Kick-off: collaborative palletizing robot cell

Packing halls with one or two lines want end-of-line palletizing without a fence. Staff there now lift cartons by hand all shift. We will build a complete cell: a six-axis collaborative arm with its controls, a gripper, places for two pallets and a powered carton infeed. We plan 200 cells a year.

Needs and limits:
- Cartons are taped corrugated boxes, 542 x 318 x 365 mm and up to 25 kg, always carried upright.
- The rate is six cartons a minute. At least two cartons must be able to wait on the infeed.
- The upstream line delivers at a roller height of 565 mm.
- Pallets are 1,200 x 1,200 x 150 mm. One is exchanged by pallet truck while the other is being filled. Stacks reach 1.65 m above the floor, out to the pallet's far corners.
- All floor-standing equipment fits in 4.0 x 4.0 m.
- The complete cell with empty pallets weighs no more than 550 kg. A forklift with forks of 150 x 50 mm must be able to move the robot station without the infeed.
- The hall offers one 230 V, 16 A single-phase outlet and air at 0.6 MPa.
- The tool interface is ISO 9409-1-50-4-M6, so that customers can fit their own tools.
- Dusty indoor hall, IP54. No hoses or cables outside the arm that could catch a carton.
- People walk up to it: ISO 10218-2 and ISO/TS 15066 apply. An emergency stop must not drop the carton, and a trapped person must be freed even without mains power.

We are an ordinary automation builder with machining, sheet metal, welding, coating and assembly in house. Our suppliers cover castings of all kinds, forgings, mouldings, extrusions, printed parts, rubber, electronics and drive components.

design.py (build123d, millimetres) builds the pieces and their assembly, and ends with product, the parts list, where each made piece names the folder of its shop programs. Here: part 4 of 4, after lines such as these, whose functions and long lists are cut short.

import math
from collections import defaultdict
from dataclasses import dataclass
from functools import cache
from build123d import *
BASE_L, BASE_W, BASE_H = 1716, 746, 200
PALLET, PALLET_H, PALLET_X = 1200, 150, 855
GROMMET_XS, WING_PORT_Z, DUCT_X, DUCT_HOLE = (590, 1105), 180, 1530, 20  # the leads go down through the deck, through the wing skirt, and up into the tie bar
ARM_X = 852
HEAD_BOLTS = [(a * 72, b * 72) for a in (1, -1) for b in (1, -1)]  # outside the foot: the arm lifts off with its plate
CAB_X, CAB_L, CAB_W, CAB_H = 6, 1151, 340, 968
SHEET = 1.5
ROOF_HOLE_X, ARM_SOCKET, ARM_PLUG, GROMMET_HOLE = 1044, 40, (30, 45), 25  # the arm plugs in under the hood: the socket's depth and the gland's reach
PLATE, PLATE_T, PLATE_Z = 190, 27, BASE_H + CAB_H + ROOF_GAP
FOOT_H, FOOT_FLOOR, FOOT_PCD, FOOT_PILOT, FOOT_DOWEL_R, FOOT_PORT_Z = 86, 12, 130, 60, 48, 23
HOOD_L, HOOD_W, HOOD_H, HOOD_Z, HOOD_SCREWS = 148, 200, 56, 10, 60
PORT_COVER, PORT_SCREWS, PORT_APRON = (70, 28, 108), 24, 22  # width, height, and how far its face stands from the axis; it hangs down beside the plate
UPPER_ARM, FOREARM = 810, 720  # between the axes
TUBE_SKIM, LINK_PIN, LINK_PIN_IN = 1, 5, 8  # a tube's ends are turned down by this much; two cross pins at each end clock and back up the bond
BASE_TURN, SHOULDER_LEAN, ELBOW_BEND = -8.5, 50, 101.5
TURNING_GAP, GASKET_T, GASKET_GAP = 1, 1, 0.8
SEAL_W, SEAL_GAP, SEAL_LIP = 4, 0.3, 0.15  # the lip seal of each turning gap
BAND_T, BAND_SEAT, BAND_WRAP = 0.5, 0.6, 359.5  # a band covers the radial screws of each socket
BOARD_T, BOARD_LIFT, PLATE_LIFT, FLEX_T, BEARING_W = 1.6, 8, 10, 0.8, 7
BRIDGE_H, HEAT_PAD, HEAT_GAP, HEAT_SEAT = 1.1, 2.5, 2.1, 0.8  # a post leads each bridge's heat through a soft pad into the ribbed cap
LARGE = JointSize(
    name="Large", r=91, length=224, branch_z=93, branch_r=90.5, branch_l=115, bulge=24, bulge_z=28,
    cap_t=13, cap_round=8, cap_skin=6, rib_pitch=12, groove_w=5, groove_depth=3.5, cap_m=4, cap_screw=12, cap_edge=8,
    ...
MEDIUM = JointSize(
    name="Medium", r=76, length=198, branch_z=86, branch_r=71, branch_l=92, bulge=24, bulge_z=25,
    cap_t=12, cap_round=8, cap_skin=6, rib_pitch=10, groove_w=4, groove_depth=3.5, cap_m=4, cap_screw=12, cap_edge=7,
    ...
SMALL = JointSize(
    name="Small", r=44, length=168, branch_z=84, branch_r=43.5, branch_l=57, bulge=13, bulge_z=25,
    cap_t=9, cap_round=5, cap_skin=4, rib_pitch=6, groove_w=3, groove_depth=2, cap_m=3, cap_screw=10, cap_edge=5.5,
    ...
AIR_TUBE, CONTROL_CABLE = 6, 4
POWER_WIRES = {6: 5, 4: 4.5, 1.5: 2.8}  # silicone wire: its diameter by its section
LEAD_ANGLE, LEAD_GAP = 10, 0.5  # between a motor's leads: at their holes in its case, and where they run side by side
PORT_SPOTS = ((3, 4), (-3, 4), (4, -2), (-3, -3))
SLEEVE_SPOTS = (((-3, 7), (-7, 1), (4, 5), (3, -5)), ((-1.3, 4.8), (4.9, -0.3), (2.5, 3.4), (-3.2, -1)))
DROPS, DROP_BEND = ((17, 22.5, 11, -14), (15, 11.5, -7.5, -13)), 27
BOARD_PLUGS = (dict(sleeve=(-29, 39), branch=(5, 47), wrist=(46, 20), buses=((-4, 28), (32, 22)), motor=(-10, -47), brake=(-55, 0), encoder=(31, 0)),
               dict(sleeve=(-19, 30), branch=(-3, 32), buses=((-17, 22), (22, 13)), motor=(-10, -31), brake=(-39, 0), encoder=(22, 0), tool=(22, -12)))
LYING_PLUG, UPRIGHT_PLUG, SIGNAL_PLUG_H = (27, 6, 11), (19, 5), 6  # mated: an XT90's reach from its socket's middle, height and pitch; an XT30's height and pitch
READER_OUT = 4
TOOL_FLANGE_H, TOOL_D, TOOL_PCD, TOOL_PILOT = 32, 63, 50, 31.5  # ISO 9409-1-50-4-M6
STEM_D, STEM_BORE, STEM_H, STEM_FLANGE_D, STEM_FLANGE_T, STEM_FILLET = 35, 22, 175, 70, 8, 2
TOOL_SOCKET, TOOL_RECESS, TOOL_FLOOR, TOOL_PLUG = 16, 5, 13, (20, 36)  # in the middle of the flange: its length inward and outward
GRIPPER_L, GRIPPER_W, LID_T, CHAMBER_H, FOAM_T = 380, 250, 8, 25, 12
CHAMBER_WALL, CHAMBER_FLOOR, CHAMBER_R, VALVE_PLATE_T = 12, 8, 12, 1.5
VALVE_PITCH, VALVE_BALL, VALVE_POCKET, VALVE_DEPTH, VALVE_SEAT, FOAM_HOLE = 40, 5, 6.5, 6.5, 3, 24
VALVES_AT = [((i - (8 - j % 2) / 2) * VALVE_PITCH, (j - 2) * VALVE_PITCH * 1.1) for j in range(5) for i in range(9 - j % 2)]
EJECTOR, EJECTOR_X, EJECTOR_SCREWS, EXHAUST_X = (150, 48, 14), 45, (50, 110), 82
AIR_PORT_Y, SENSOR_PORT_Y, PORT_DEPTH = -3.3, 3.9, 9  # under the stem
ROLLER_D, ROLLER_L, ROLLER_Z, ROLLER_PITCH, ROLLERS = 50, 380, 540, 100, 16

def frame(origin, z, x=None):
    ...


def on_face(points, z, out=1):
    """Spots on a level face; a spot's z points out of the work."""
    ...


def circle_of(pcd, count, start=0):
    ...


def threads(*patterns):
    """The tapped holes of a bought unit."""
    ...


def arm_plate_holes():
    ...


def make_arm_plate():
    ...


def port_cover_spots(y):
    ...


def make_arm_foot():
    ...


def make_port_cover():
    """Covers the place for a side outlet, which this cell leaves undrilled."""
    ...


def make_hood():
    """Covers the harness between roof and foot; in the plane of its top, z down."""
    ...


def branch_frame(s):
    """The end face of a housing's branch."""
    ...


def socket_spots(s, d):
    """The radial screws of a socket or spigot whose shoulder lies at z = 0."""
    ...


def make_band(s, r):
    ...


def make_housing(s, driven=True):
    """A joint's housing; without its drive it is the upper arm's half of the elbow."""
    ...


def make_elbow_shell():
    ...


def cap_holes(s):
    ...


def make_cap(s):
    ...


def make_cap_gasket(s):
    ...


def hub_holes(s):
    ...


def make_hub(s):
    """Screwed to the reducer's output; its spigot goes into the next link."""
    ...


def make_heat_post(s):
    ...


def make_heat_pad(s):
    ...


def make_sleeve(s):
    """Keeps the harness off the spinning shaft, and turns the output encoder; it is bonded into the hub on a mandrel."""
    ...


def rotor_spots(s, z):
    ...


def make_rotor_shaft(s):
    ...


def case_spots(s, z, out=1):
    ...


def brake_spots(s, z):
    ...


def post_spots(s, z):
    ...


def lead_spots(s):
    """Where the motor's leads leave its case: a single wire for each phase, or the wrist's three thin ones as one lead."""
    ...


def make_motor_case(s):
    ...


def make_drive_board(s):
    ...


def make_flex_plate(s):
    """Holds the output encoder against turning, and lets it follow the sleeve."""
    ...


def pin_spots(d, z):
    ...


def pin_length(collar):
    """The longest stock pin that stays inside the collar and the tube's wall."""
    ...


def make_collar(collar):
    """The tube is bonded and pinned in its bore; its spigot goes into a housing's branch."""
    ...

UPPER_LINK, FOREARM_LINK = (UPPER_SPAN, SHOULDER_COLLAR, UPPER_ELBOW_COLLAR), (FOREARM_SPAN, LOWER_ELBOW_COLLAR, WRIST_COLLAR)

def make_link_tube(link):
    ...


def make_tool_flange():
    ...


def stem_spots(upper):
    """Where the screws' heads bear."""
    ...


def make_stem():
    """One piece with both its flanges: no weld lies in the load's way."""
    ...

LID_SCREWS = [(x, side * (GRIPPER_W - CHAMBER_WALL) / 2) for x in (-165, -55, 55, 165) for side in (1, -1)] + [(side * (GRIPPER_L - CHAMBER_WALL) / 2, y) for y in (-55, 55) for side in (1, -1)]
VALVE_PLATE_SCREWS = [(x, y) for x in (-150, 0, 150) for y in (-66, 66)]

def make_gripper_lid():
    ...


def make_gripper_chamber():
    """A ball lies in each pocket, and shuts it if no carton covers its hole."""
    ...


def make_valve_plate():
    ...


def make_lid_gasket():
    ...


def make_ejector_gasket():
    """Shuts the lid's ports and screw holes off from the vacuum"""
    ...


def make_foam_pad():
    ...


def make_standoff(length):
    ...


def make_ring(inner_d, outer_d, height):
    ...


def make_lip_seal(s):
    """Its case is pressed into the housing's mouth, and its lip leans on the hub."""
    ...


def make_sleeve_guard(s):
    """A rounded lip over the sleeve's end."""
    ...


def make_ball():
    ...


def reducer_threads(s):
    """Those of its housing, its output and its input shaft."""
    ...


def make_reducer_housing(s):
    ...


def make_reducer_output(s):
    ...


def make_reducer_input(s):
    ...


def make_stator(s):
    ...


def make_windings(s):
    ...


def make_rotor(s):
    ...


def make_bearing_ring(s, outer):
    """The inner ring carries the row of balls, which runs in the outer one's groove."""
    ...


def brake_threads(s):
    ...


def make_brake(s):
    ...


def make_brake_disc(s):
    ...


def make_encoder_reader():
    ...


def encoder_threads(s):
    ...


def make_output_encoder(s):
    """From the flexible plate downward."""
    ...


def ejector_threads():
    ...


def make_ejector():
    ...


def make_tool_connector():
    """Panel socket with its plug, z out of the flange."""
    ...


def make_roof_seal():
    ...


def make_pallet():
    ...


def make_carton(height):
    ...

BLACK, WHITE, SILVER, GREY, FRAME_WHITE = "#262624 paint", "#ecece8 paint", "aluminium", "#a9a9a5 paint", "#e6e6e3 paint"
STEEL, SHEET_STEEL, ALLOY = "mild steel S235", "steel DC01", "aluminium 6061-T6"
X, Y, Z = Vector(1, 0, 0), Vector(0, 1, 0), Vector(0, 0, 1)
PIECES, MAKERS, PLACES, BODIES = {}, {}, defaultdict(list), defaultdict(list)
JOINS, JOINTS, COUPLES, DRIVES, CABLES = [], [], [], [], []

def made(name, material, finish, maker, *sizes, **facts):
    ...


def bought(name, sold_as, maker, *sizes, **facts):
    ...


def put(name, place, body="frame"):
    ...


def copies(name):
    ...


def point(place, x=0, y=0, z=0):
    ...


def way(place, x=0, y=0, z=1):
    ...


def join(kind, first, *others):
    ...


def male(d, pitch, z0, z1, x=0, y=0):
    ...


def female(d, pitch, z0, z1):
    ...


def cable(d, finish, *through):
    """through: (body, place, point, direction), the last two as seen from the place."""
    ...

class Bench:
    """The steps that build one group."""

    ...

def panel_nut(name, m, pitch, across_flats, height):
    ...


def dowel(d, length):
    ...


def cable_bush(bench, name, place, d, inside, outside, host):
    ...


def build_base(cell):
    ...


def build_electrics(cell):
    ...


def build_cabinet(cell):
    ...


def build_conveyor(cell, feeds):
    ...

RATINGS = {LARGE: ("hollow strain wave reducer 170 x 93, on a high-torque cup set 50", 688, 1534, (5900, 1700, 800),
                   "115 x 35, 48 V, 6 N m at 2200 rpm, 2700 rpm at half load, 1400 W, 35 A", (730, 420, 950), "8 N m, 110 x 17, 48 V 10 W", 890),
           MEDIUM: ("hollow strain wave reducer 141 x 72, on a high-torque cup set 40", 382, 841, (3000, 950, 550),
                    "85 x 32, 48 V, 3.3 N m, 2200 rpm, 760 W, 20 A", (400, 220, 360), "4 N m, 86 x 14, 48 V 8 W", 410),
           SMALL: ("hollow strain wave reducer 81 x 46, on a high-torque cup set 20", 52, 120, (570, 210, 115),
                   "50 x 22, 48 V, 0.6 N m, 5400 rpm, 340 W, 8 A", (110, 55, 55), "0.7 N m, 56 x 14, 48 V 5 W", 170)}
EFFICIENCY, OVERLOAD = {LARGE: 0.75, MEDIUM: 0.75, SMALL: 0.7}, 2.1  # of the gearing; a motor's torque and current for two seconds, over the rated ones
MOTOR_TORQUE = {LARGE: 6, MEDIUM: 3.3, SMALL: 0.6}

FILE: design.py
def build_joint(name, s, at, hub_at, body, hub_body, parent, span, speed, ratio=None, torques=None):
    """One joint module on its own bench. at: its housing's place, hub_at: its hub's; parent: which of the two bodies carries the other."""
    gear_size, rated, peak, gear_grams, motor_size, motor_grams, brake_size, brake_grams = RATINGS[s]
    ratio, (rated, peak) = ratio or s.ratio, torques or (rated, peak)
    size, rotor_body, up, down = s.name, f"{name} rotor", way(at), way(at, z=-1)
    gear_name, drive = "Tool" if torques else size, Bench(f"{name} drive")
    sold_as = f"{gear_size}, {ratio} to 1, {rated} N m, with its output bearing and seals"
    gear = [put(bought(f"{gear_name} reducer {part}", sold_as, maker, s, material="alloy steel", finish=finish, grams=grams, threads=threads(tapped)), place, carrier)
            for (part, maker, finish, place, carrier), grams, tapped in zip((("housing", make_reducer_housing, "grey steel", at, body), ("output", make_reducer_output, "bright steel", hub_at, hub_body),
                                                                             ("input", make_reducer_input, "bright steel", at, rotor_body)), gear_grams, reducer_threads(s))]
    drive.fit(gear)
    shaft = drive.fit(put(made(f"{size} rotor shaft", "alloy steel 42CrMo4", "blackened steel", make_rotor_shaft, s), at, rotor_body), up, 10)
    drive.screw(s.rotor_m, s.rotor_screw, at, rotor_spots(s, s.input_end + s.shaft_flange), rotor_body)
    sold_as = f"frameless torque motor {motor_size}"
    rotor = drive.fit(put(bought(f"{size} rotor", sold_as, make_rotor, s, material="steel ring with neodymium magnets", finish="nickel", grams=motor_grams[2]), at * Pos(0, 0, s.stack_0), rotor_body), up, 90)
    join("glue", rotor, shaft)
    bearing, seat = "BEARING 6804" if s is SMALL else "thin section bearing 40 x 52 x 7, radial, 3.4 kN", at * Pos(0, 0, s.floor_0)
    small, facts = "Small" if s is SMALL else "Large", {} if s is SMALL else {"material": "bearing steel", "finish": "ground steel", "grams": 16}
    rings = [put(bought(f"{small} bearing inner ring", bearing, make_bearing_ring, s, False, **facts), seat, rotor_body),
             put(bought(f"{small} bearing outer ring", bearing, make_bearing_ring, s, True, **facts), seat, body)]
    drive.fit(rings, up, 50)
    join("press", rings[0], shaft)
    # the wave washer holds the inner ring on its shoulder, through the balls; it is a flat ring of its fitted height
    washer = bought(f"{small} wave washer", f"wave washer for a {s.bearing_d} mm bearing, 2 high when free", make_ring, s.bearing_d - 6, s.bearing_d - 0.4, 1, material="spring steel", finish="blackened steel", grams=2)
    drive.fit(put(washer, seat * Pos(0, 0, BEARING_W), body), up, 40)
    motor = Bench(f"{name} motor")
    case = motor.fit(put(made(f"{size} motor case", ALLOY, SILVER, make_motor_case, s), at, body))
    stator = put(bought(f"{size} stator", sold_as, make_stator, s, material="laminated silicon steel", finish="steel", grams=motor_grams[0]), at, body)
    motor.fit([stator, put(bought(f"{size} windings", sold_as, make_windings, s, material="copper, potted", finish="copper", grams=motor_grams[1]), at, body)], down, 70)
    join("glue", stator, case)
    drive.fit(motor, up, 110)
    drive.screw(s.case_m, s.case_screw, at, case_spots(s, s.rear + s.case_flange), body)
    sold_as = f"slim spring-applied disc brake {brake_size}, hollow"
    drive.fit([put(bought(f"{size} brake", sold_as, make_brake, s, material="steel", finish="zinc steel", grams=brake_grams, threads=threads(brake_threads(s))), at, body),
               put(bought(f"{size} brake disc", sold_as, make_brake_disc, s, material="friction lining on steel", finish="#5a4634 plastic", grams=round(brake_grams / 8)), at, rotor_body)], up, 40)
    drive.screw(s.brake_m, s.brake_screw, at, brake_spots(s, s.brake_top), body)
    sold_as = f"magnetic encoder ring and reader {s.shaft_d + 12}, bore {s.ring_bore}, 3.3 V, 16384 steps"
    ring = bought(f"{small} encoder ring", sold_as, make_ring, s.ring_bore, s.shaft_d + 12, 4, material="steel", finish="blackened steel", grams=s.shaft_d / 2)
    join("press", drive.fit(put(ring, at * Pos(0, 0, s.brake_top + 1), rotor_body), up, 10), shaft)  # onto its shoulder; it is drawn off for a change of the brake

    def standoffs(bench, length, z):
        post = bought(f"Standoff M3x{length}", f"hexagon standoff M3 x {length}, male and female", make_standoff, length, material="brass", finish="brass", grams=2, threads=[male(3, 0.5, 0, -6), female(3, 0.5, length, length - 7)])
        bench.drive_in(post, [at * spot for spot in post_spots(s, z)], 10, body)

    standoffs(drive, BOARD_LIFT, s.brake_top)
    module = Bench(f"{name} module")
    housing = module.fit(put(made(f"{size} housing", "aluminium A356", SILVER, make_housing, s), at, body))
    module.fit(drive, down, s.board_z + 10)
    module.screw(s.flange_m, s.flange_screw, at, on_face(circle_of(s.flange_pcd, s.flange_n, 180 / s.flange_n), s.seat - s.flange_t, -1), body)
    seal = bought(f"{size} seal", f"slim rotary lip seal {s.land} x {s.mouth} x {SEAL_W}, greased", make_lip_seal, s, material="rubber NBR", finish="black rubber", grams=round(s.mouth / 10))
    join("press", module.fit(put(seal, at * Pos(0, 0, s.face_z - SEAL_W - 0.2), body), down, 20), housing)
    card = Bench(f"{name} board")
    board = card.fit(put(made(f"{small} drive board", "FR4", "green plastic", make_drive_board, SMALL if s is SMALL else LARGE), at * Pos(0, 0, s.board_z), body))
    reader = bought("Encoder reader", "magnetic encoder reader, 3.3 V, for soldering", make_encoder_reader, material="PBT-GF30", finish="black plastic", grams=1)
    join("solder", card.fit(put(reader, at * Pos(s.shaft_d / 2 + READER_OUT, 0, s.board_z), body), down, 10), board)
    module.fit(card, up, s.length - s.board_z + 10)
    standoffs(module, PLATE_LIFT, s.board_z + BOARD_T)
    output = Bench(f"{name} hub")
    hub = output.fit(put(made(f"{size} hub", ALLOY, SILVER, make_hub, s), hub_at, hub_body))
    sleeve = output.fit(put(made(f"{size} sleeve", ALLOY, SILVER, make_sleeve, s), hub_at * Pos(0, 0, s.sleeve_0), hub_body), up, 20)
    join("glue", sleeve, hub)
    module.fit(output, down, s.sleeve_1 + 10)
    module.screw(s.output_m, s.output_screw, hub_at, hub_holes(s)[0].spots, hub_body)
    sensor, plate_at, common = Bench(f"{name} encoder"), at * Pos(0, 0, s.plate_z), SMALL if s is SMALL else LARGE
    sold_as = f"hollow-shaft absolute encoder {s.encoder_d}, bore {s.sleeve[0]}, 19 bit, multi-turn by Wiegand counter, 3.3 V, with clamp ring"
    pair = [put(bought(f"{small} output encoder", sold_as, make_output_encoder, common, material="aluminium", finish="black plastic", grams=s.encoder_d, threads=threads(encoder_threads(s))), plate_at, body),
            put(bought(f"{small} encoder hub", sold_as, make_ring, s.sleeve[0], s.sleeve[0] + 4.2, 4.8, material="steel", finish="steel", grams=6), plate_at * Pos(0, 0, -5.9), hub_body)]
    sensor.fit(pair)
    sensor.fit(put(made(f"{small} flex plate", "stainless spring steel 301", "stainless steel", make_flex_plate, common), plate_at, body), up, 10)
    sensor.screw(2.5, 5, plate_at, encoder_threads(s).spots, body, lift=FLEX_T)
    module.fit(sensor, up, s.length - s.plate_z + 15)
    join("clamp", pair[1], sleeve)  # it comes off for a change of the board; the clamp ring is plain
    module.screw(3, 6, at, post_spots(s, s.plate_z + FLEX_T), body)
    guard = bought(f"{small} sleeve guard", f"push-on cable guard for the end of a tube {s.sleeve[0]}", make_sleeve_guard, common, material="PTFE", finish="white plastic", grams=1)
    join("press", module.fit(put(guard, hub_at * Pos(0, 0, s.sleeve_1), hub_body), up, 10), sleeve)

    on, moves = (hub_body, body) if parent == hub_body else (body, hub_body)
    JOINTS.append({"name": name, "type": "hinge", "on": on, "moves": moves, "at": point(at), "axis": up, "range": list(span)})
    JOINTS.append({"name": rotor_body, "type": "hinge", "on": body, "moves": rotor_body, "at": point(at), "axis": up})
    COUPLES.append({"follows": rotor_body, "drive": name, "ratio": ratio if parent == hub_body else -ratio, "between": [gear[2], gear[1]], "unit": True})
    geared = MOTOR_TORQUE[s] * ratio * EFFICIENCY[s]  # the lesser of gear and motor counts
    DRIVES.append({"joint": name, "by": [stator, rotor], "rated": min(rated, int(geared)), "peak": min(peak, int(OVERLOAD * geared)), "speed": speed, "brake": True})
    # the leads of motor, brake and output encoder end in plugs on the board; the motor's is angled
    plugs, top, edge = BOARD_PLUGS[s is SMALL], s.board_z + BOARD_T, s.board_ends[0]
    outside, (x, y), level = edge - {LARGE: 24, MEDIUM: 14, SMALL: 4}[s], plugs["motor"], top + (13 if s is SMALL else 15)
    pitch = s.lead_d + LEAD_GAP
    for k, spot in enumerate(lead_spots(s)):
        cable(s.lead_d, "black rubber", (body, at * spot, (0, 0, -s.case_wall - 3), (0, 0, 1)), (body, at, (outside, (k - (s.leads - 1) / 2) * pitch, top - 4), (0, 0, 1)),
              (body, at, (outside + 6, 0.5 * y, level + k * pitch), (0.6, -1, 0)), (body, at, (x - 8, y, level + k * pitch), (1, 0, 0)))
    x, y = plugs["brake"]
    cable(1.6, "red rubber", (body, at, (-s.brake_d / 2, 6, s.brake_top - 4), (-1, 0, 0)), (body, at, (edge - 5, 6, s.board_z), (0, 0, 1)), (body, at, (edge - 5, 6, top + 6), (0, 0, 1)), (body, at, (x, y, top + 5), (0, 0, -1)))
    cable(1.6, "grey rubber", (body, at, (s.encoder_d / 2, 0, s.plate_z - 2), (1, 0, 0)), (body, at, (*plugs["encoder"], top + 4.5), (0, 0, -1)))
    return module


def close_cap(cell, s, at, body, driven=True):
    up, cap_at = way(at), at * Pos(0, 0, s.length - s.cap_t)
    cell.fit(put(made(f"{s.name} cap gasket", "rubber NBR", "#8d8d8a rubber", make_cap_gasket, s), at * Pos(0, 0, s.rim - (GASKET_T - GASKET_GAP) / 2), body), up, 20)
    cap = put(made(f"{s.name} cap", ALLOY, SILVER, make_cap, s), cap_at, body)
    if driven:
        common, cooler, (x, y, length, width) = SMALL if s is SMALL else LARGE, Bench(f"{cap} cooler"), s.heat_post
        cooler.fit(cap)
        post = cooler.fit(put(made(f"{common.name} heat post", ALLOY, SILVER, make_heat_post, common), at * Pos(x, y, s.heat_z), body), way(at, z=-1), 20)
        pad = bought(f"{common.name} heat pad", f"self-adhesive thermal gap pad {length} x {width} x {HEAT_PAD}, 6 W/mK, very soft", make_heat_pad, common, material="silicone", finish="#8d8d8a rubber", grams=width / 3)
        join("glue", post, cap, cooler.fit(put(pad, at * Pos(x, y, s.heat_z - HEAT_GAP), body), way(at, z=-1), 10))  # with heat-conducting epoxy in the cap's seat
        cap = cooler
    cell.fit(cap, up, 50)
    cell.screw(s.cap_m, s.cap_screw, cap_at, cap_holes(s)[0].spots, body, lift=-cap_holes(s)[0].counter[1])


def lock_spigot(bench, s, socket, host, body, name=None, finish=SILVER):
    """Radial screws through the host's socket, and the band over them. The sockets that have a name are no branches.
    The spigot is set in flange sealant, and the band's glue is a tape that peels off"""
    r = s.r if name else s.branch_r
    bench.screw(s.radial_m, s.radial_screw, socket, socket_spots(s, 2 * (r - BAND_SEAT)), body, "ISO10642")
    band = made(f"{name or s.name} band", "aluminium 5052-H32", finish, make_band, s, r, flexible=True)
    join("glue", bench.fit(put(band, socket * Pos(0, 0, -0.15), body), in_place="wound"), host)


def build_link(name, tube_name, start, sizes, collar_names, body):
    """A tube bonded and pinned between two collars. start: the first collar's place; gives the bench and the second collar's place."""
    span, *ends = sizes
    link, far = Bench(name), start * Pos(0, 0, span) * Rot(180, 0, 0)
    first = link.fit(put(made(collar_names[0], ALLOY, SILVER, make_collar, ends[0]), start, body))
    tube = link.fit(put(made(tube_name, ALLOY, "#1b1b1a paint", make_link_tube, sizes), start * Pos(0, 0, ends[0][3]), body), way(start), 80)
    second = link.fit(put(made(collar_names[1], ALLOY, SILVER, make_collar, ends[1]), far, body), way(start), 80)
    join("glue", tube, first, second)
    for copy, at, collar in ((first, start, ends[0]), (second, far, ends[1])):
        (d, wall), length = collar[1], pin_length(collar)
        join("press", copy, *link.drive_in(dowel(LINK_PIN, length), [at * spot for spot in pin_spots(d - 2 * wall - 0.4, collar[3] + LINK_PIN_IN)], length + 5, body))
    return link, far


TOOL_SOCKET_AT = Pos(0, 0, TOOL_RECESS - TOOL_FLANGE_H) * Rot(180, 0, 0)


def build_arm(cell):
    L, M, S = LARGE, MEDIUM, SMALL
    plate_at, foot_at = Pos(ARM_X, 0, PLATE_Z), Pos(ARM_X, 0, PLATE_Z + PLATE_T)
    seal = bought("Roof seal", "self-adhesive foam strip 7 x 6, 730 long", make_roof_seal, material="foam", finish="#1d1d1d rubber", grams=8)
    join("glue", cell.fit(put(seal, Pos(ARM_X, 0, BASE_H + CAB_H)), Z), "Rear roof-1")
    plate = cell.fit(put(made("Arm plate", ALLOY, BLACK, make_arm_plate), plate_at), Z)
    cell.screw(12, 30, plate_at, on_face(HEAD_BOLTS, PLATE_T - 13))
    join("press", cell.fit(put(dowel(8, 20), foot_at * Pos(0, FOOT_DOWEL_R, -10)), Z, 20), plate)
    cell.fit(put(made("Arm foot", ALLOY, BLACK, make_arm_foot), foot_at), Z)
    cell.screw(10, 30, foot_at, on_face(circle_of(FOOT_PCD, 8, 22.5), FOOT_FLOOR))
    cell.fit(put(made("Port cover", "PA12", "black plastic", make_port_cover), foot_at), Y)
    cell.screw(4, 20, foot_at, port_cover_spots(PORT_COVER[2] - 8))
    cable_bush(cell, "Foot bush", frame((ARM_X + LARGE.r, 0, PLATE_Z + PLATE_T + FOOT_PORT_Z), X), DUCT_HOLE, 10, 7, "Arm foot-1")
    cell.fit(put(made("Hood", SHEET_STEEL, BLACK, make_hood), frame((ARM_X + (PLATE + HOOD_L) / 2, 0, PLATE_Z + HOOD_Z + HOOD_H), -Z, X)), Z, 70)
    cell.screw(5, 10, plate_at, arm_plate_holes()[3].spots, lift=SHEET)

    hub_1 = foot_at * Pos(0, 0, FOOT_H)
    at_1 = hub_1 * Rot(0, 0, 90 + BASE_TURN)
    cell.fit(build_joint("base", L, at_1, hub_1, "shoulder", "frame", "frame", (-360 - BASE_TURN, 360 - BASE_TURN), 100), Z)
    lock_spigot(cell, L, hub_1, "Arm foot-1", "frame", "Foot", BLACK)
    hub_2 = at_1 * branch_frame(L)
    at_2 = hub_2 * Rot(0, 0, SHOULDER_LEAN)
    cell.fit(build_joint("shoulder", L, at_2, hub_2, "upper arm", "shoulder", "shoulder", (-125 - SHOULDER_LEAN, 125 - SHOULDER_LEAN), 80), way(hub_2))
    lock_spigot(cell, L, hub_2, "Large housing-1", "shoulder")
    upper = at_2 * branch_frame(L)
    link, upper_end = build_link("upper arm", "Upper arm tube", upper, UPPER_LINK, ("Shoulder collar", "Upper elbow collar"), "upper arm")
    cell.fit(link, way(upper))
    lock_spigot(cell, L, upper, "Large housing-2", "upper arm")
    shell = upper_end * branch_frame(M).inverse()
    cell.fit(put(made("Elbow shell", "aluminium A356", SILVER, make_elbow_shell), shell, "upper arm"), way(upper))
    lock_spigot(cell, M, upper_end, "Elbow shell-1", "upper arm")
    hub_3, opened = shell * Rot(180, 0, 0), 180 - ELBOW_BEND
    at_3 = hub_3 * Rot(0, 0, opened)
    cell.fit(build_joint("elbow", M, at_3, hub_3, "forearm", "upper arm", "upper arm", (ELBOW_BEND - 160, ELBOW_BEND + 160), 80), way(hub_3))
    lock_spigot(cell, M, hub_3, "Elbow shell-1", "upper arm", "Elbow")
    lower = at_3 * branch_frame(M)
    link, lower_end = build_link("forearm", "Forearm tube", lower, FOREARM_LINK, ("Lower elbow collar", "Wrist collar"), "forearm")
    cell.fit(link, way(lower))
    lock_spigot(cell, M, lower, "Medium housing-1", "forearm")
    at_4 = lower_end * branch_frame(S).inverse()
    hub_4 = at_4 * Rot(0, 0, SHOULDER_LEAN + ELBOW_BEND - 90)
    cell.fit(build_joint("wrist pitch", S, at_4, hub_4, "forearm", "wrist", "forearm", (-360, 360), 200), way(lower))
    lock_spigot(cell, S, lower_end, "Small housing-1", "forearm")
    at_5 = hub_4 * branch_frame(S).inverse()
    hub_5 = at_5 * Rot(0, 0, 90)
    cell.fit(build_joint("wrist roll", S, at_5, hub_5, "wrist", "hand", "wrist", (-360, 360), 200), way(hub_4, z=-1))
    lock_spigot(cell, S, hub_4, "Small housing-2", "wrist")
    at_6 = hub_5 * branch_frame(S).inverse()
    hub_6 = at_6 * Rot(0, 0, 180 - BASE_TURN)
    cell.fit(build_joint("tool turn", S, at_6, hub_6, "hand", "tool", "hand", (-360, 360), 360, ratio=80, torques=(44, 96)), way(hub_5, z=-1))
    lock_spigot(cell, S, hub_5, "Small housing-3", "hand")
    end = Bench("tool flange")
    flange_copy = end.fit(put(made("Tool flange", ALLOY, SILVER, make_tool_flange), hub_6, "tool"))
    socket = bought("Tool connector", "keyed hybrid push-pull connector M16 with plug: 3 signal contacts, air for tube 6", make_tool_connector, material="brass", finish="nickel", grams=45, threads=[male(TOOL_SOCKET, 1, 0, -TOOL_PLUG[0])])
    end.mount(socket, hub_6 * TOOL_SOCKET_AT, TOOL_FLANGE_H - TOOL_RECESS - TOOL_FLOOR, "tool", 20, panel_nut("Tool connector nut", TOOL_SOCKET, 1, 19, 3))
    cell.fit(end, -Z, 30)
    lock_spigot(cell, S, hub_6, flange_copy, "tool")
    join("press", cell.fit(put(dowel(6, 12), hub_6 * Pos(TOOL_PCD / 2, 0, -TOOL_FLANGE_H - 5), "tool"), -Z, 15), flange_copy)
    modules = [(L, at_1, "shoulder"), (L, at_2, "upper arm"), (M, at_3, "forearm"), (S, at_4, "forearm"), (S, at_5, "wrist"), (S, at_6, "hand")]
    for module in modules:
        close_cap(cell, *module)
    close_cap(cell, M, shell, "upper arm", driven=False)
    return hub_6 * Pos(0, 0, -TOOL_FLANGE_H), modules, shell

def build_gripper(cell, flange_at):
    """Gives the place of the pad's face."""
    lid_at = flange_at * Pos(0, 0, -STEM_H - LID_T)
    chamber_at = lid_at * Pos(0, 0, -GASKET_GAP - CHAMBER_H)
    gripper, cover = Bench("gripper"), Bench("gripper lid")
    chamber = gripper.fit(put(made("Gripper chamber", ALLOY, BLACK, make_gripper_chamber), chamber_at, "tool"))
    resting = CHAMBER_FLOOR - VALVE_DEPTH + VALVE_BALL / 2
    gripper.fit([put(bought("Valve ball", "polypropylene ball 5 mm", make_ball, material="PP", finish="white plastic", grams=0.06, rattles=True), chamber_at * Pos(x, y, resting), "tool") for x, y in VALVES_AT], Z, 30)
    plate = gripper.fit(put(made("Valve plate", "aluminium 5052-H32", SILVER, make_valve_plate), chamber_at * Pos(0, 0, CHAMBER_FLOOR), "tool"), Z, 30)
    join("glue", plate, chamber)  # a film of adhesive parts the pockets from each other
    gripper.screw(3, 6, chamber_at, on_face(VALVE_PLATE_SCREWS, CHAMBER_FLOOR + VALVE_PLATE_T), "tool")
    gripper.fit(put(made("Lid gasket", "rubber NBR", "black rubber", make_lid_gasket), lid_at * Pos(0, 0, -(GASKET_T + GASKET_GAP) / 2), "tool"), Z, 10)
    cover.fit(put(made("Gripper lid", ALLOY, BLACK, make_gripper_lid), lid_at, "tool"))
    ejector = bought("Ejector", "flat vacuum ejector of three mini cartridges, with silencer, push-in port 6 and 3.3 V vacuum sensor, -75 kPa, 240 l/min", make_ejector, material="PA6-GF30", finish="#3c6fb5 plastic", grams=130, threads=threads(ejector_threads()))
    cover.fit(put(made("Ejector gasket", "rubber NBR", "black rubber", make_ejector_gasket), lid_at * Pos(0, 0, -(GASKET_T + GASKET_GAP) / 2), "tool"), -Z, 10)
    cover.fit(put(ejector, lid_at * Pos(EJECTOR_X, 0, -GASKET_GAP), "tool"), -Z, 10)
    cover.screw(4, 16, lid_at, on_face([(x, 0) for x in EJECTOR_SCREWS], LID_T), "tool", "ISO10642")
    gripper.fit(cover, Z, 30)
    gripper.screw(4, 16, lid_at, on_face(LID_SCREWS, LID_T), "tool", "ISO10642")
    join("glue", gripper.fit(put(made("Foam pad", "foam", "#1d1d1d rubber", make_foam_pad), chamber_at * Pos(0, 0, -FOAM_T), "tool"), -Z, 10), chamber)
    stem_at = lid_at * Pos(0, 0, LID_T)
    cell.fit(put(made("Stem", ALLOY, BLACK, make_stem), stem_at, "tool"), -Z, 40)
    cell.screw(6, 16, stem_at, stem_spots(True), "tool")
    cell.fit(gripper, -Z, 20)
    cell.screw(6, 16, stem_at, stem_spots(False), "tool")
    return chamber_at * Pos(0, 0, -FOAM_T), lid_at


def wire_arm(modules, shell, lid):
    """Two single wires for 48 V and the control cable go from board to board, and the air tube runs beside them. All four lie loose and greased, so that they twist round each other"""
    up, down, control, air = (0, 0, 1), (0, 0, -1), 2, 3

    def placed(module, points):
        return [(module[2], module[1], tuple(at), tuple(heading)) for at, heading in points]

    def backward(points):
        return [(body, place, at, tuple(-v for v in heading)) for body, place, at, heading in points[::-1]]

    def arch(a, b, apex):
        """Up from a, and down onto b."""
        run = Vector(b[0] - a[0], b[1] - a[1], 0)
        first, second = (min((apex - p[2]) / run.length, 0.5) for p in (a, b))
        rise, fall = ([((p[0], p[1], apex - run.length / 2), heading)] * (apex - p[2] > run.length / 2 + 1) for p, heading in ((a, up), (b, down)))
        return [(a, up), *rise, *[(Vector(a[0], a[1], apex) + run * share, run) for share in sorted({first, 1 - second})], *fall, (b, down)]

    def sleeve_end(s, line):
        return (*SLEEVE_SPOTS[s is SMALL][line], s.sleeve_1)

    def beside_motor(s, line, z):
        y = DROPS[s is SMALL][line]
        return (math.sqrt(s.cable_r**2 - y**2), y, z)

    def plug_end(s, line, name):
        """Where a line leaves its mated plug."""
        plugs, top = BOARD_PLUGS[s is SMALL], s.board_z + BOARD_T
        if line == control:
            return (*(plugs["tool"] if name == "tool" else plugs["buses"][name != "sleeve"]), top + SIGNAL_PLUG_H)
        (x, y), side = plugs[name], (0.5 - line) * (1 if s is SMALL or name == "sleeve" else -1)
        if s is SMALL or name == "wrist":
            return (x + side * UPRIGHT_PLUG[1] * (s is SMALL), y + side * UPRIGHT_PLUG[1] * (s is not SMALL), top + UPRIGHT_PLUG[0])
        return (x + LYING_PLUG[0] * (1 if name == "branch" else -1), y + side * LYING_PLUG[2], top + LYING_PLUG[1])

    def to_board(module, line, name="sleeve"):
        """From the hub along the sleeve to the board; the air tube goes over it, and on to the branch."""
        s = module[0]
        start = sleeve_end(s, line)
        mouth = [((*start[:2], s.hub_z - 1), up)]
        if line == air:
            return placed(module, mouth + arch(start, beside_motor(s, line, s.sleeve_1), s.sleeve_1 + 18.5) + [(beside_motor(s, line, s.branch_z + DROP_BEND), down)])
        x, y, z = end = plug_end(s, line, name)
        if line == control or s is SMALL:
            return placed(module, mouth + arch(start, end, s.sleeve_1 + (12.2 if line == control else 14.8)))
        apex, aside, reach = s.sleeve_1 + 17, 22, 16.5  # the thick wires turn in the bulge, and enter their plug lying
        run = Vector(x - start[0], y - aside - start[1], 0).normalized()
        return placed(module, mouth + [(start, up), (Vector(*start[:2], apex) + run * (apex - s.sleeve_1), run), ((x, y - aside, apex), (-1, 0, 0)), ((x - reach, y - aside / 2, (apex + z) / 2), (0, aside, z - apex)), (end, (1, 0, 0))])

    def from_board(module, line):
        """From the board down past the motor, to the branch."""
        s = module[0]
        x, y, z = start = plug_end(s, line, "wrist" if s is MEDIUM else "branch")
        if line == control or s is not LARGE:
            over = arch(start, beside_motor(s, line, z), z + (8.6 if line < control else 12.2 if s is SMALL else 17))
        else:
            out = math.sqrt(s.cable_r**2 - y**2)
            over = [(start, (1, 0, 0)), ((out - 20, y, z), (1, 0, 0)), ((out, y, z - 20), down)]
        return placed(module, over + [(beside_motor(s, line, s.branch_z + DROP_BEND), down)])

    def in_branch(module, line):
        x, y, z = beside_motor(module[0], line, module[0].branch_z)
        return placed(module, [((x + DROP_BEND, y, z), (1, 0, 0))])

    def from_plug(line):
        port = Pos(ARM_X, 0, PLATE_Z + PLATE_T + FOOT_PORT_Z)
        return [("frame", port, (x, *PORT_SPOTS[line]), (-1, 0, 0)) for x in (CAB_X + ROOF_HOLE_X - ARM_PLUG[1] - ARM_X, 45)]

    def to_elbow(line):
        return in_branch(m2, line) + [("upper arm", shell, (MEDIUM.branch_l - 20, DROPS[0][line], MEDIUM.branch_z), (-1, 0, 0))]

    def to_wrist(line):
        return in_branch(m3, line) + backward(in_branch(m4, line))

    m1, m2, m3, m4, m5, m6 = modules
    for line, finish in enumerate(("red rubber", "black rubber", "grey rubber")):
        thick, middle, thin = [CONTROL_CABLE] * 3 if line == control else POWER_WIRES.values()
        cable(thick, finish, *from_plug(line), *to_board(m1, line))
        cable(thick, finish, *from_board(m1, line), *to_board(m2, line))
        cable(middle, finish, *from_board(m2, line), *to_elbow(line), *to_board(m3, line))
        cable(thin, finish, *from_board(m3, line), *to_wrist(line), *backward(from_board(m4, line)))
        cable(thin, finish, *backward(to_board(m4, line)), *backward(from_board(m5, line)))
        cable(thin, finish, *backward(to_board(m5, line)), *backward(from_board(m6, line)))
    socket = lid * Pos(0, 0, LID_T + STEM_H + TOOL_RECESS)
    for d, finish, y, run in ((CONTROL_CABLE, "grey rubber", SENSOR_PORT_Y, backward(to_board(m6, control, "tool"))),
                              (AIR_TUBE, "blue rubber", AIR_PORT_Y, from_plug(air) + to_board(m1, air) + to_board(m2, air) + to_elbow(air) + to_board(m3, air) + to_wrist(air) + backward(to_board(m6, air) + to_board(m5, air) + to_board(m4, air)))):
        cable(d, finish, *run[:-1], (*run[-1][:2], (*run[-1][2][:2], TOOL_RECESS - TOOL_FLANGE_H + TOOL_PLUG[0]), down))
        cable(d, finish, ("tool", socket, (0, y, -TOOL_PLUG[1]), down), ("tool", lid, (0, y, -GASKET_GAP - PORT_DEPTH), down))


def plumb_pose(x, y, z, turn):
    """The joints' values that bring the pad's face to x, y, z with the tool plumb, and turned about z."""
    side = LARGE.branch_l + LARGE.branch_z - 2 * MEDIUM.branch_z + SMALL.branch_z + SMALL.branch_l
    out = math.sqrt((x - ARM_X) ** 2 + y**2 - side**2)
    base = math.degrees(math.atan2(y, x - ARM_X) - math.atan2(side, out)) - BASE_TURN
    drop = SMALL.branch_z + TOOL_FLANGE_H + STEM_H + LID_T + GASKET_GAP + CHAMBER_H + FOAM_T
    u, v = out - SMALL.branch_z - SMALL.branch_l, z + drop - (PLATE_Z + PLATE_T + FOOT_H + LARGE.branch_z)
    elbow = math.acos((u * u + v * v - UPPER_ARM**2 - FOREARM**2) / (2 * UPPER_ARM * FOREARM))
    lean = math.degrees(math.atan2(u, v) - math.atan2(FOREARM * math.sin(elbow), UPPER_ARM + FOREARM * math.cos(elbow))) - SHOULDER_LEAN
    opening = ELBOW_BEND - math.degrees(elbow)
    return {name: round(value, 1) for name, value in (("base", base), ("shoulder", lean), ("elbow", opening), ("wrist pitch", lean - opening), ("tool turn", turn - base))}


def build_cell():
    cell = Bench()
    build_base(cell)
    build_electrics(cell)
    stops, conveyor_feeds = build_cabinet(cell)
    flange_at, modules, shell = build_arm(cell)
    pad, lid = build_gripper(cell, flange_at)
    wire_arm(modules, shell, lid)
    build_conveyor(cell, conveyor_feeds)
    pallet = bought("Pallet", "plastic pallet 1200 x 1200 x 150", make_pallet, material="HDPE", finish="#34342f plastic", grams=18000, prop=True)
    cell.fit([put(pallet, Pos(PALLET_X, side * (BASE_W + PALLET + 4) / 2, 0)) for side in (1, -1)], -X, 300)
    height = round(pad.position.Z - ROLLER_Z - ROLLER_D / 2, 2)
    carton = bought("Carton", "corrugated carton 542 x 318 x 365", make_carton, height, material="card", finish="#cdb183 paint", grams=700, prop=True)
    cell.fit(put(carton, pad * Pos(0, 0, -height), "tool"), X, 1400)
    return cell.steps, stops, pad, height


if __name__ == "__main__":
    order, stops, pad, carton_height = build_cell()
    assembly = Compound(children=[
        *copies("Deck"),  # Deck
        *copies("Column pad"),  # Column pad
        *copies("Foot boss"),  # Foot boss
        *copies("Cross tube"),  # Cross tube
        *copies("Side skirt"),  # Side skirt
        *copies("Fork tube"),  # Fork tube
        *copies("Front skirt"),  # Front skirt
        *copies("Wing skirt"),  # Wing skirt
        *copies("Rear skirt"),  # Rear skirt
        *copies("Base foot"),  # Base foot
        *copies("Foot lock"),  # Foot lock
        *copies("Left stop beam"),  # Left stop beam
        *copies("Weld nut M10"),  # Weld nut M10
        *copies("Pallet stop"),  # Pallet stop
        *copies("Beam ring"),  # Beam ring
        *copies("Beam foot"),  # Beam foot
        *copies("Beam shoe"),  # Beam shoe
        *copies("Frame plug"),  # Frame plug
        *copies("Cap screw M10x16"),  # Cap screw M10x16
        *copies("Pallet sensor"),  # Pallet sensor
        *copies("Right stop beam"),  # Right stop beam
        *copies("Earth stud"),  # Earth stud
        *copies("Stud lug"),  # Stud lug
        *copies("Nut M5"),  # Nut M5
        *copies("Deck grommet"),  # Deck grommet
        *copies("Column foot"),  # Column foot
        *copies("Column"),  # Column
        *copies("Column head"),  # Column head
        *copies("Gusset"),  # Gusset
        *copies("Dowel 8x20"),  # Dowel 8x20
        *copies("Cap screw M12x35"),  # Cap screw M12x35
        *copies("Backplate"),  # Backplate
        *copies("Controller"),  # Controller
        *copies("Cap screw M4x6"),  # Cap screw M4x6
        *copies("Drive supply"),  # Drive supply
        *copies("Brake chopper"),  # Brake chopper
        *copies("Valve block"),  # Valve block
        *copies("Buffer unit"),  # Buffer unit
        *copies("Mounting rail"),  # Mounting rail
        *copies("Cap screw M4x5"),  # Cap screw M4x5
        *copies("Earth lug"),  # Earth lug
        *copies("Control breaker"),  # Control breaker
        *copies("Breaker"),  # Breaker
        *copies("Control supply"),  # Control supply
        *copies("Arm breaker"),  # Arm breaker
        *copies("Contactor"),  # Contactor
        *copies("Safety relay"),  # Safety relay
        *copies("Conveyor contactor"),  # Conveyor contactor
        *copies("Motor starter"),  # Motor starter
        *copies("Terminals"),  # Terminals
        *copies("Auxiliary supply"),  # Auxiliary supply
        *copies("Cap screw M5x10"),  # Cap screw M5x10
        *copies("Door side"),  # Door side
        *copies("Door packer"),  # Door packer
        *copies("Door frame"),  # Door frame
        *copies("Door"),  # Door
        *copies("Lock rib"),  # Lock rib
        *copies("Hinge rib"),  # Hinge rib
        *copies("Cross rib"),  # Cross rib
        *copies("Hinge leaf"),  # Hinge leaf
        *copies("Hinge bracket"),  # Hinge bracket
        *copies("Door seal"),  # Door seal
        *copies("Lock body"),  # Lock body
        *copies("Lock spindle"),  # Lock spindle
        *copies("Panel nut"),  # Panel nut
        *copies("Lock tongue"),  # Lock tongue
        *copies("Console"),  # Console
        *copies("Vent side"),  # Vent side
        *copies("Front panel"),  # Front panel
        *copies("Rear roof"),  # Rear roof
        *copies("Seam strip"),  # Seam strip
        *copies("Column cover"),  # Column cover
        *copies("Rear cover"),  # Rear cover
        *copies("Weld nut M5"),  # Weld nut M5
        *copies("Touch screen"),  # Touch screen
        *copies("Nut M4"),  # Nut M4
        *copies("Service socket"),  # Service socket
        *copies("Push button"),  # Push button
        *copies("Button cap"),  # Button cap
        *copies("Stop button"),  # Stop button
        *copies("Isolator plate"),  # Isolator plate
        *copies("Isolator knob"),  # Isolator knob
        *copies("Isolator switch"),  # Isolator switch
        *copies("Lamp base"),  # Lamp base
        *copies("Lamp dome"),  # Lamp dome
        *copies("Inlet filter"),  # Inlet filter
        *copies("Filter fan"),  # Filter fan
        *copies("Arm connector"),  # Arm connector
        *copies("Arm connector nut"),  # Arm connector nut
        *copies("Cap screw M5x8"),  # Cap screw M5x8
        *copies("Rear panel"),  # Rear panel
        *copies("Rear connector"),  # Rear connector
        *copies("Scanner connector"),  # Scanner connector
        *copies("Network connector"),  # Network connector
        *copies("Signal connector"),  # Signal connector
        *copies("Air elbow"),  # Air elbow
        *copies("Filter regulator"),  # Filter regulator
        *copies("Regulator knobs"),  # Regulator knobs
        *copies("Panel gasket"),  # Panel gasket
        *copies("Roof seal"),  # Roof seal
        *copies("Arm plate"),  # Arm plate
        *copies("Cap screw M12x30"),  # Cap screw M12x30
        *copies("Arm foot"),  # Arm foot
        *copies("Cap screw M10x30"),  # Cap screw M10x30
        *copies("Port cover"),  # Port cover
        *copies("Cap screw M4x20"),  # Cap screw M4x20
        *copies("Foot bush"),  # Foot bush
        *copies("Hood"),  # Hood
        *copies("Large reducer housing"),  # Large reducer housing
        *copies("Large reducer output"),  # Large reducer output
        *copies("Large reducer input"),  # Large reducer input
        *copies("Large rotor shaft"),  # Large rotor shaft
        *copies("Cap screw M4x12"),  # Cap screw M4x12
        *copies("Large rotor"),  # Large rotor
        *copies("Large bearing inner ring"),  # Large bearing inner ring
        *copies("Large bearing outer ring"),  # Large bearing outer ring
        *copies("Large wave washer"),  # Large wave washer
        *copies("Large motor case"),  # Large motor case
        *copies("Large stator"),  # Large stator
        *copies("Large windings"),  # Large windings
        *copies("Cap screw M5x14"),  # Cap screw M5x14
        *copies("Large brake"),  # Large brake
        *copies("Large brake disc"),  # Large brake disc
        *copies("Cap screw M4x25"),  # Cap screw M4x25
        *copies("Large encoder ring"),  # Large encoder ring
        *copies("Standoff M3x8"),  # Standoff M3x8
        *copies("Large housing"),  # Large housing
        *copies("Cap screw M6x25"),  # Cap screw M6x25
        *copies("Large seal"),  # Large seal
        *copies("Large drive board"),  # Large drive board
        *copies("Encoder reader"),  # Encoder reader
        *copies("Standoff M3x10"),  # Standoff M3x10
        *copies("Large hub"),  # Large hub
        *copies("Large sleeve"),  # Large sleeve
        *copies("Cap screw M8x20"),  # Cap screw M8x20
        *copies("Large output encoder"),  # Large output encoder
        *copies("Large encoder hub"),  # Large encoder hub
        *copies("Large flex plate"),  # Large flex plate
        *copies("Cap screw M2.5x5"),  # Cap screw M2.5x5
        *copies("Cap screw M3x6"),  # Cap screw M3x6
        *copies("Large sleeve guard"),  # Large sleeve guard
        *copies("Countersunk screw M6x20"),  # Countersunk screw M6x20
        *copies("Foot band"),  # Foot band
        *copies("Large band"),  # Large band
        *copies("Shoulder collar"),  # Shoulder collar
        *copies("Upper arm tube"),  # Upper arm tube
        *copies("Upper elbow collar"),  # Upper elbow collar
        *copies("Dowel 5x35"),  # Dowel 5x35
        *copies("Dowel 5x18"),  # Dowel 5x18
        *copies("Elbow shell"),  # Elbow shell
        *copies("Countersunk screw M5x16"),  # Countersunk screw M5x16
        *copies("Medium band"),  # Medium band
        *copies("Medium reducer housing"),  # Medium reducer housing
        *copies("Medium reducer output"),  # Medium reducer output
        *copies("Medium reducer input"),  # Medium reducer input
        *copies("Medium rotor shaft"),  # Medium rotor shaft
        *copies("Medium rotor"),  # Medium rotor
        *copies("Medium motor case"),  # Medium motor case
        *copies("Medium stator"),  # Medium stator
        *copies("Medium windings"),  # Medium windings
        *copies("Medium brake"),  # Medium brake
        *copies("Medium brake disc"),  # Medium brake disc
        *copies("Medium housing"),  # Medium housing
        *copies("Cap screw M5x20"),  # Cap screw M5x20
        *copies("Medium seal"),  # Medium seal
        *copies("Medium hub"),  # Medium hub
        *copies("Medium sleeve"),  # Medium sleeve
        *copies("Cap screw M6x16"),  # Cap screw M6x16
        *copies("Elbow band"),  # Elbow band
        *copies("Lower elbow collar"),  # Lower elbow collar
        *copies("Forearm tube"),  # Forearm tube
        *copies("Wrist collar"),  # Wrist collar
        *copies("Dowel 5x28"),  # Dowel 5x28
        *copies("Dowel 5x10"),  # Dowel 5x10
        *copies("Small reducer housing"),  # Small reducer housing
        *copies("Small reducer output"),  # Small reducer output
        *copies("Small reducer input"),  # Small reducer input
        *copies("Small rotor shaft"),  # Small rotor shaft
        *copies("Cap screw M3x10"),  # Cap screw M3x10
        *copies("Small rotor"),  # Small rotor
        *copies("Small bearing inner ring"),  # Small bearing inner ring
        *copies("Small bearing outer ring"),  # Small bearing outer ring
        *copies("Small wave washer"),  # Small wave washer
        *copies("Small motor case"),  # Small motor case
        *copies("Small stator"),  # Small stator
        *copies("Small windings"),  # Small windings
        *copies("Small brake"),  # Small brake
        *copies("Small brake disc"),  # Small brake disc
        *copies("Cap screw M3x20"),  # Cap screw M3x20
        *copies("Small encoder ring"),  # Small encoder ring
        *copies("Small housing"),  # Small housing
        *copies("Cap screw M3x14"),  # Cap screw M3x14
        *copies("Small seal"),  # Small seal
        *copies("Small drive board"),  # Small drive board
        *copies("Small hub"),  # Small hub
        *copies("Small sleeve"),  # Small sleeve
        *copies("Small output encoder"),  # Small output encoder
        *copies("Small encoder hub"),  # Small encoder hub
        *copies("Small flex plate"),  # Small flex plate
        *copies("Small sleeve guard"),  # Small sleeve guard
        *copies("Countersunk screw M4x12"),  # Countersunk screw M4x12
        *copies("Small band"),  # Small band
        *copies("Tool reducer housing"),  # Tool reducer housing
        *copies("Tool reducer output"),  # Tool reducer output
        *copies("Tool reducer input"),  # Tool reducer input
        *copies("Tool flange"),  # Tool flange
        *copies("Tool connector"),  # Tool connector
        *copies("Tool connector nut"),  # Tool connector nut
        *copies("Dowel 6x12"),  # Dowel 6x12
        *copies("Large cap gasket"),  # Large cap gasket
        *copies("Large cap"),  # Large cap
        *copies("Large heat post"),  # Large heat post
        *copies("Large heat pad"),  # Large heat pad
        *copies("Medium cap gasket"),  # Medium cap gasket
        *copies("Medium cap"),  # Medium cap
        *copies("Small cap gasket"),  # Small cap gasket
        *copies("Small cap"),  # Small cap
        *copies("Small heat post"),  # Small heat post
        *copies("Small heat pad"),  # Small heat pad
        *copies("Gripper chamber"),  # Gripper chamber
        *copies("Valve ball"),  # Valve ball
        *copies("Valve plate"),  # Valve plate
        *copies("Lid gasket"),  # Lid gasket
        *copies("Gripper lid"),  # Gripper lid
        *copies("Ejector gasket"),  # Ejector gasket
        *copies("Ejector"),  # Ejector
        *copies("Countersunk screw M4x16"),  # Countersunk screw M4x16
        *copies("Foam pad"),  # Foam pad
        *copies("Stem"),  # Stem
        *copies("Drive rail"),  # Drive rail
        *copies("Leg"),  # Leg
        *copies("Leg plate"),  # Leg plate
        *copies("Stretcher"),  # Stretcher
        *copies("Comb"),  # Comb
        *copies("Motor plate"),  # Motor plate
        *copies("Guard back"),  # Guard back
        *copies("Plain rail"),  # Plain rail
        *copies("Cross tie"),  # Cross tie
        *copies("Top tie"),  # Top tie
        *copies("Conveyor foot"),  # Conveyor foot
        *copies("Nut M12"),  # Nut M12
        *copies("Rail plug"),  # Rail plug
        *copies("Flanged bush"),  # Flanged bush
        *copies("Carton sensor"),  # Carton sensor
        *copies("Cap screw M3x22"),  # Cap screw M3x22
        *copies("Roller axle"),  # Roller axle
        *copies("Roller"),  # Roller
        *copies("Drive roller"),  # Drive roller
        *copies("Drive shaft"),  # Drive shaft
        *copies("Set screw M6x12"),  # Set screw M6x12
        *copies("Round belt"),  # Round belt
        *copies("Gearmotor"),  # Gearmotor
        *copies("Gearmotor shaft"),  # Gearmotor shaft
        *copies("Sprocket"),  # Sprocket
        *copies("Set screw M6x8"),  # Set screw M6x8
        *copies("Chain"),  # Chain
        *copies("Chain guard"),  # Chain guard
        *copies("Guide post"),  # Guide post
        *copies("Guide"),  # Guide
        *copies("Cap screw M5x16"),  # Cap screw M5x16
        *copies("Frame end"),  # Frame end
        *copies("Frame bar"),  # Frame bar
        *copies("Tie bar"),  # Tie bar
        *copies("Lead plug"),  # Lead plug
        *copies("Sensor bush"),  # Sensor bush
        *copies("Duct bush"),  # Duct bush
        *copies("Pallet"),  # Pallet
        *copies("Carton"),  # Carton
    ])

    pick, place_at = pad.position, (PALLET_X + 200, -1100, PALLET_H + carton_height)
    # Rails: 230 V 16 A from the rear connector, through isolator and breaker to the drive supply, and through a 6 A breaker to the control supply and, by two contactors, to the conveyor's starter.
    # Its earth wire goes to backplate, deck, shell, rear panel and door, and in the gearmotor's lead to the conveyor's frame.
    # 48 V, 62 A at the peak, from the drive supply, through a 32 A breaker and two contactors and past the chopper, to the arm connector. The supply is switched on after the contactors, and so charges the boards softly.
    # In the arm: 6 mm2 and XT90 plugs to base and shoulder, 4 mm2 to the elbow, and behind a 15 A fuse on its board 1.5 mm2 and XT30 plugs to the wrist. The controller keeps the arm's mean draw under 32 A and the wrist's under 14 A.
    # 24 V 10 A from the control supply to the fan, and through the buffer to controller, safety relay, contactor coils and auxiliary supply; screen, lamps, buttons, valve, and the carton and pallet sensors hang on the controller.
    # 48 V 1.5 A from the auxiliary supply, in the control cable beside the CAN pair, as three rails: the boards' logic (always on), their gate drivers, and the brake coils (each through a delayed contact of the safety relay).
    # Each drive board feeds its motor (35, 20 or 8 A, and twice that for two seconds, through 4, 2.5 or 0.5 mm2 a phase), switches its brake, and reads its two encoders; the last one also reads the ejector's vacuum sensor, and a link in that lead's plug terminates the CAN bus.
    # The stop button's two channels go to the safety relay. At once it drops the conveyor's contactors, and the controller brakes the arm along its path. After 0.5 s it drops the arm's contactors, the gate rail and the brake rail:
    # the motors have no torque and the brakes close, whatever the processors do and whatever the motors feed back. The valve leaves the vacuum on.
    # To free a person, the third console button feeds the brake rail for as long as it is held, and the axis chosen on the screen can be pushed; the buffer does this without mains too.
    product = {
        "name": "Collaborative palletizing cell, six axes, 25 kg",
        "yearly": 200,
        "pieces": PIECES,
        "bodies": {"frame": BODIES["frame"], **BODIES},
        "joins": JOINS,  # every screw of arm, gripper, locks and conveyor drive is also set with thread lock
        "joints": JOINTS,  # each range is the joint's own; the controller keeps arm and carton clear of cabinet, base and conveyor
        "stops": stops,
        "couples": COUPLES,
        "drives": DRIVES,
        "tools": [{"on": "Foam pad-1", "at": point(pad), "payload_kg": 25}],
        "cables": CABLES,
        "order": order,
        "show": [{"move": {**plumb_pose(pick.X, pick.Y, pick.Z + 300, 0), "conveyor": 360}, "seconds": 1},
                 {"move": {**plumb_pose(*place_at[:2], place_at[2] + 500, -180), "wrist roll": 6}, "seconds": 1.8},
                 {"move": {**plumb_pose(*place_at, -180), "wrist roll": 0}, "seconds": 1.2},
                 {"move": plumb_pose(*place_at[:2], place_at[2] + 500, -180), "seconds": 1},
                 {"move": plumb_pose(pick.X, pick.Y, pick.Z + 300, 0), "seconds": 1.8},
                 {"move": plumb_pose(*pick, 0), "seconds": 0.8}],
        # Sealant closes the cabinet's foot and seams, and the devices in its walls bring their own gaskets
        "spec": {"grams": 411000, "volts": 230, "watts": 3000, "ip": 54, "mates": [["Tool flange-1", "PCD 50"]],
                 "flows": [{"of": "air", "bar": 0.75, "in": point(pad, z=FOAM_T / 2), "out": point(pad, EJECTOR_X - 20, EJECTOR[1] / 2 - 3, FOAM_T + CHAMBER_H - EJECTOR[2] / 2), "bore": 0.7}]},  # carton to ejector
    }
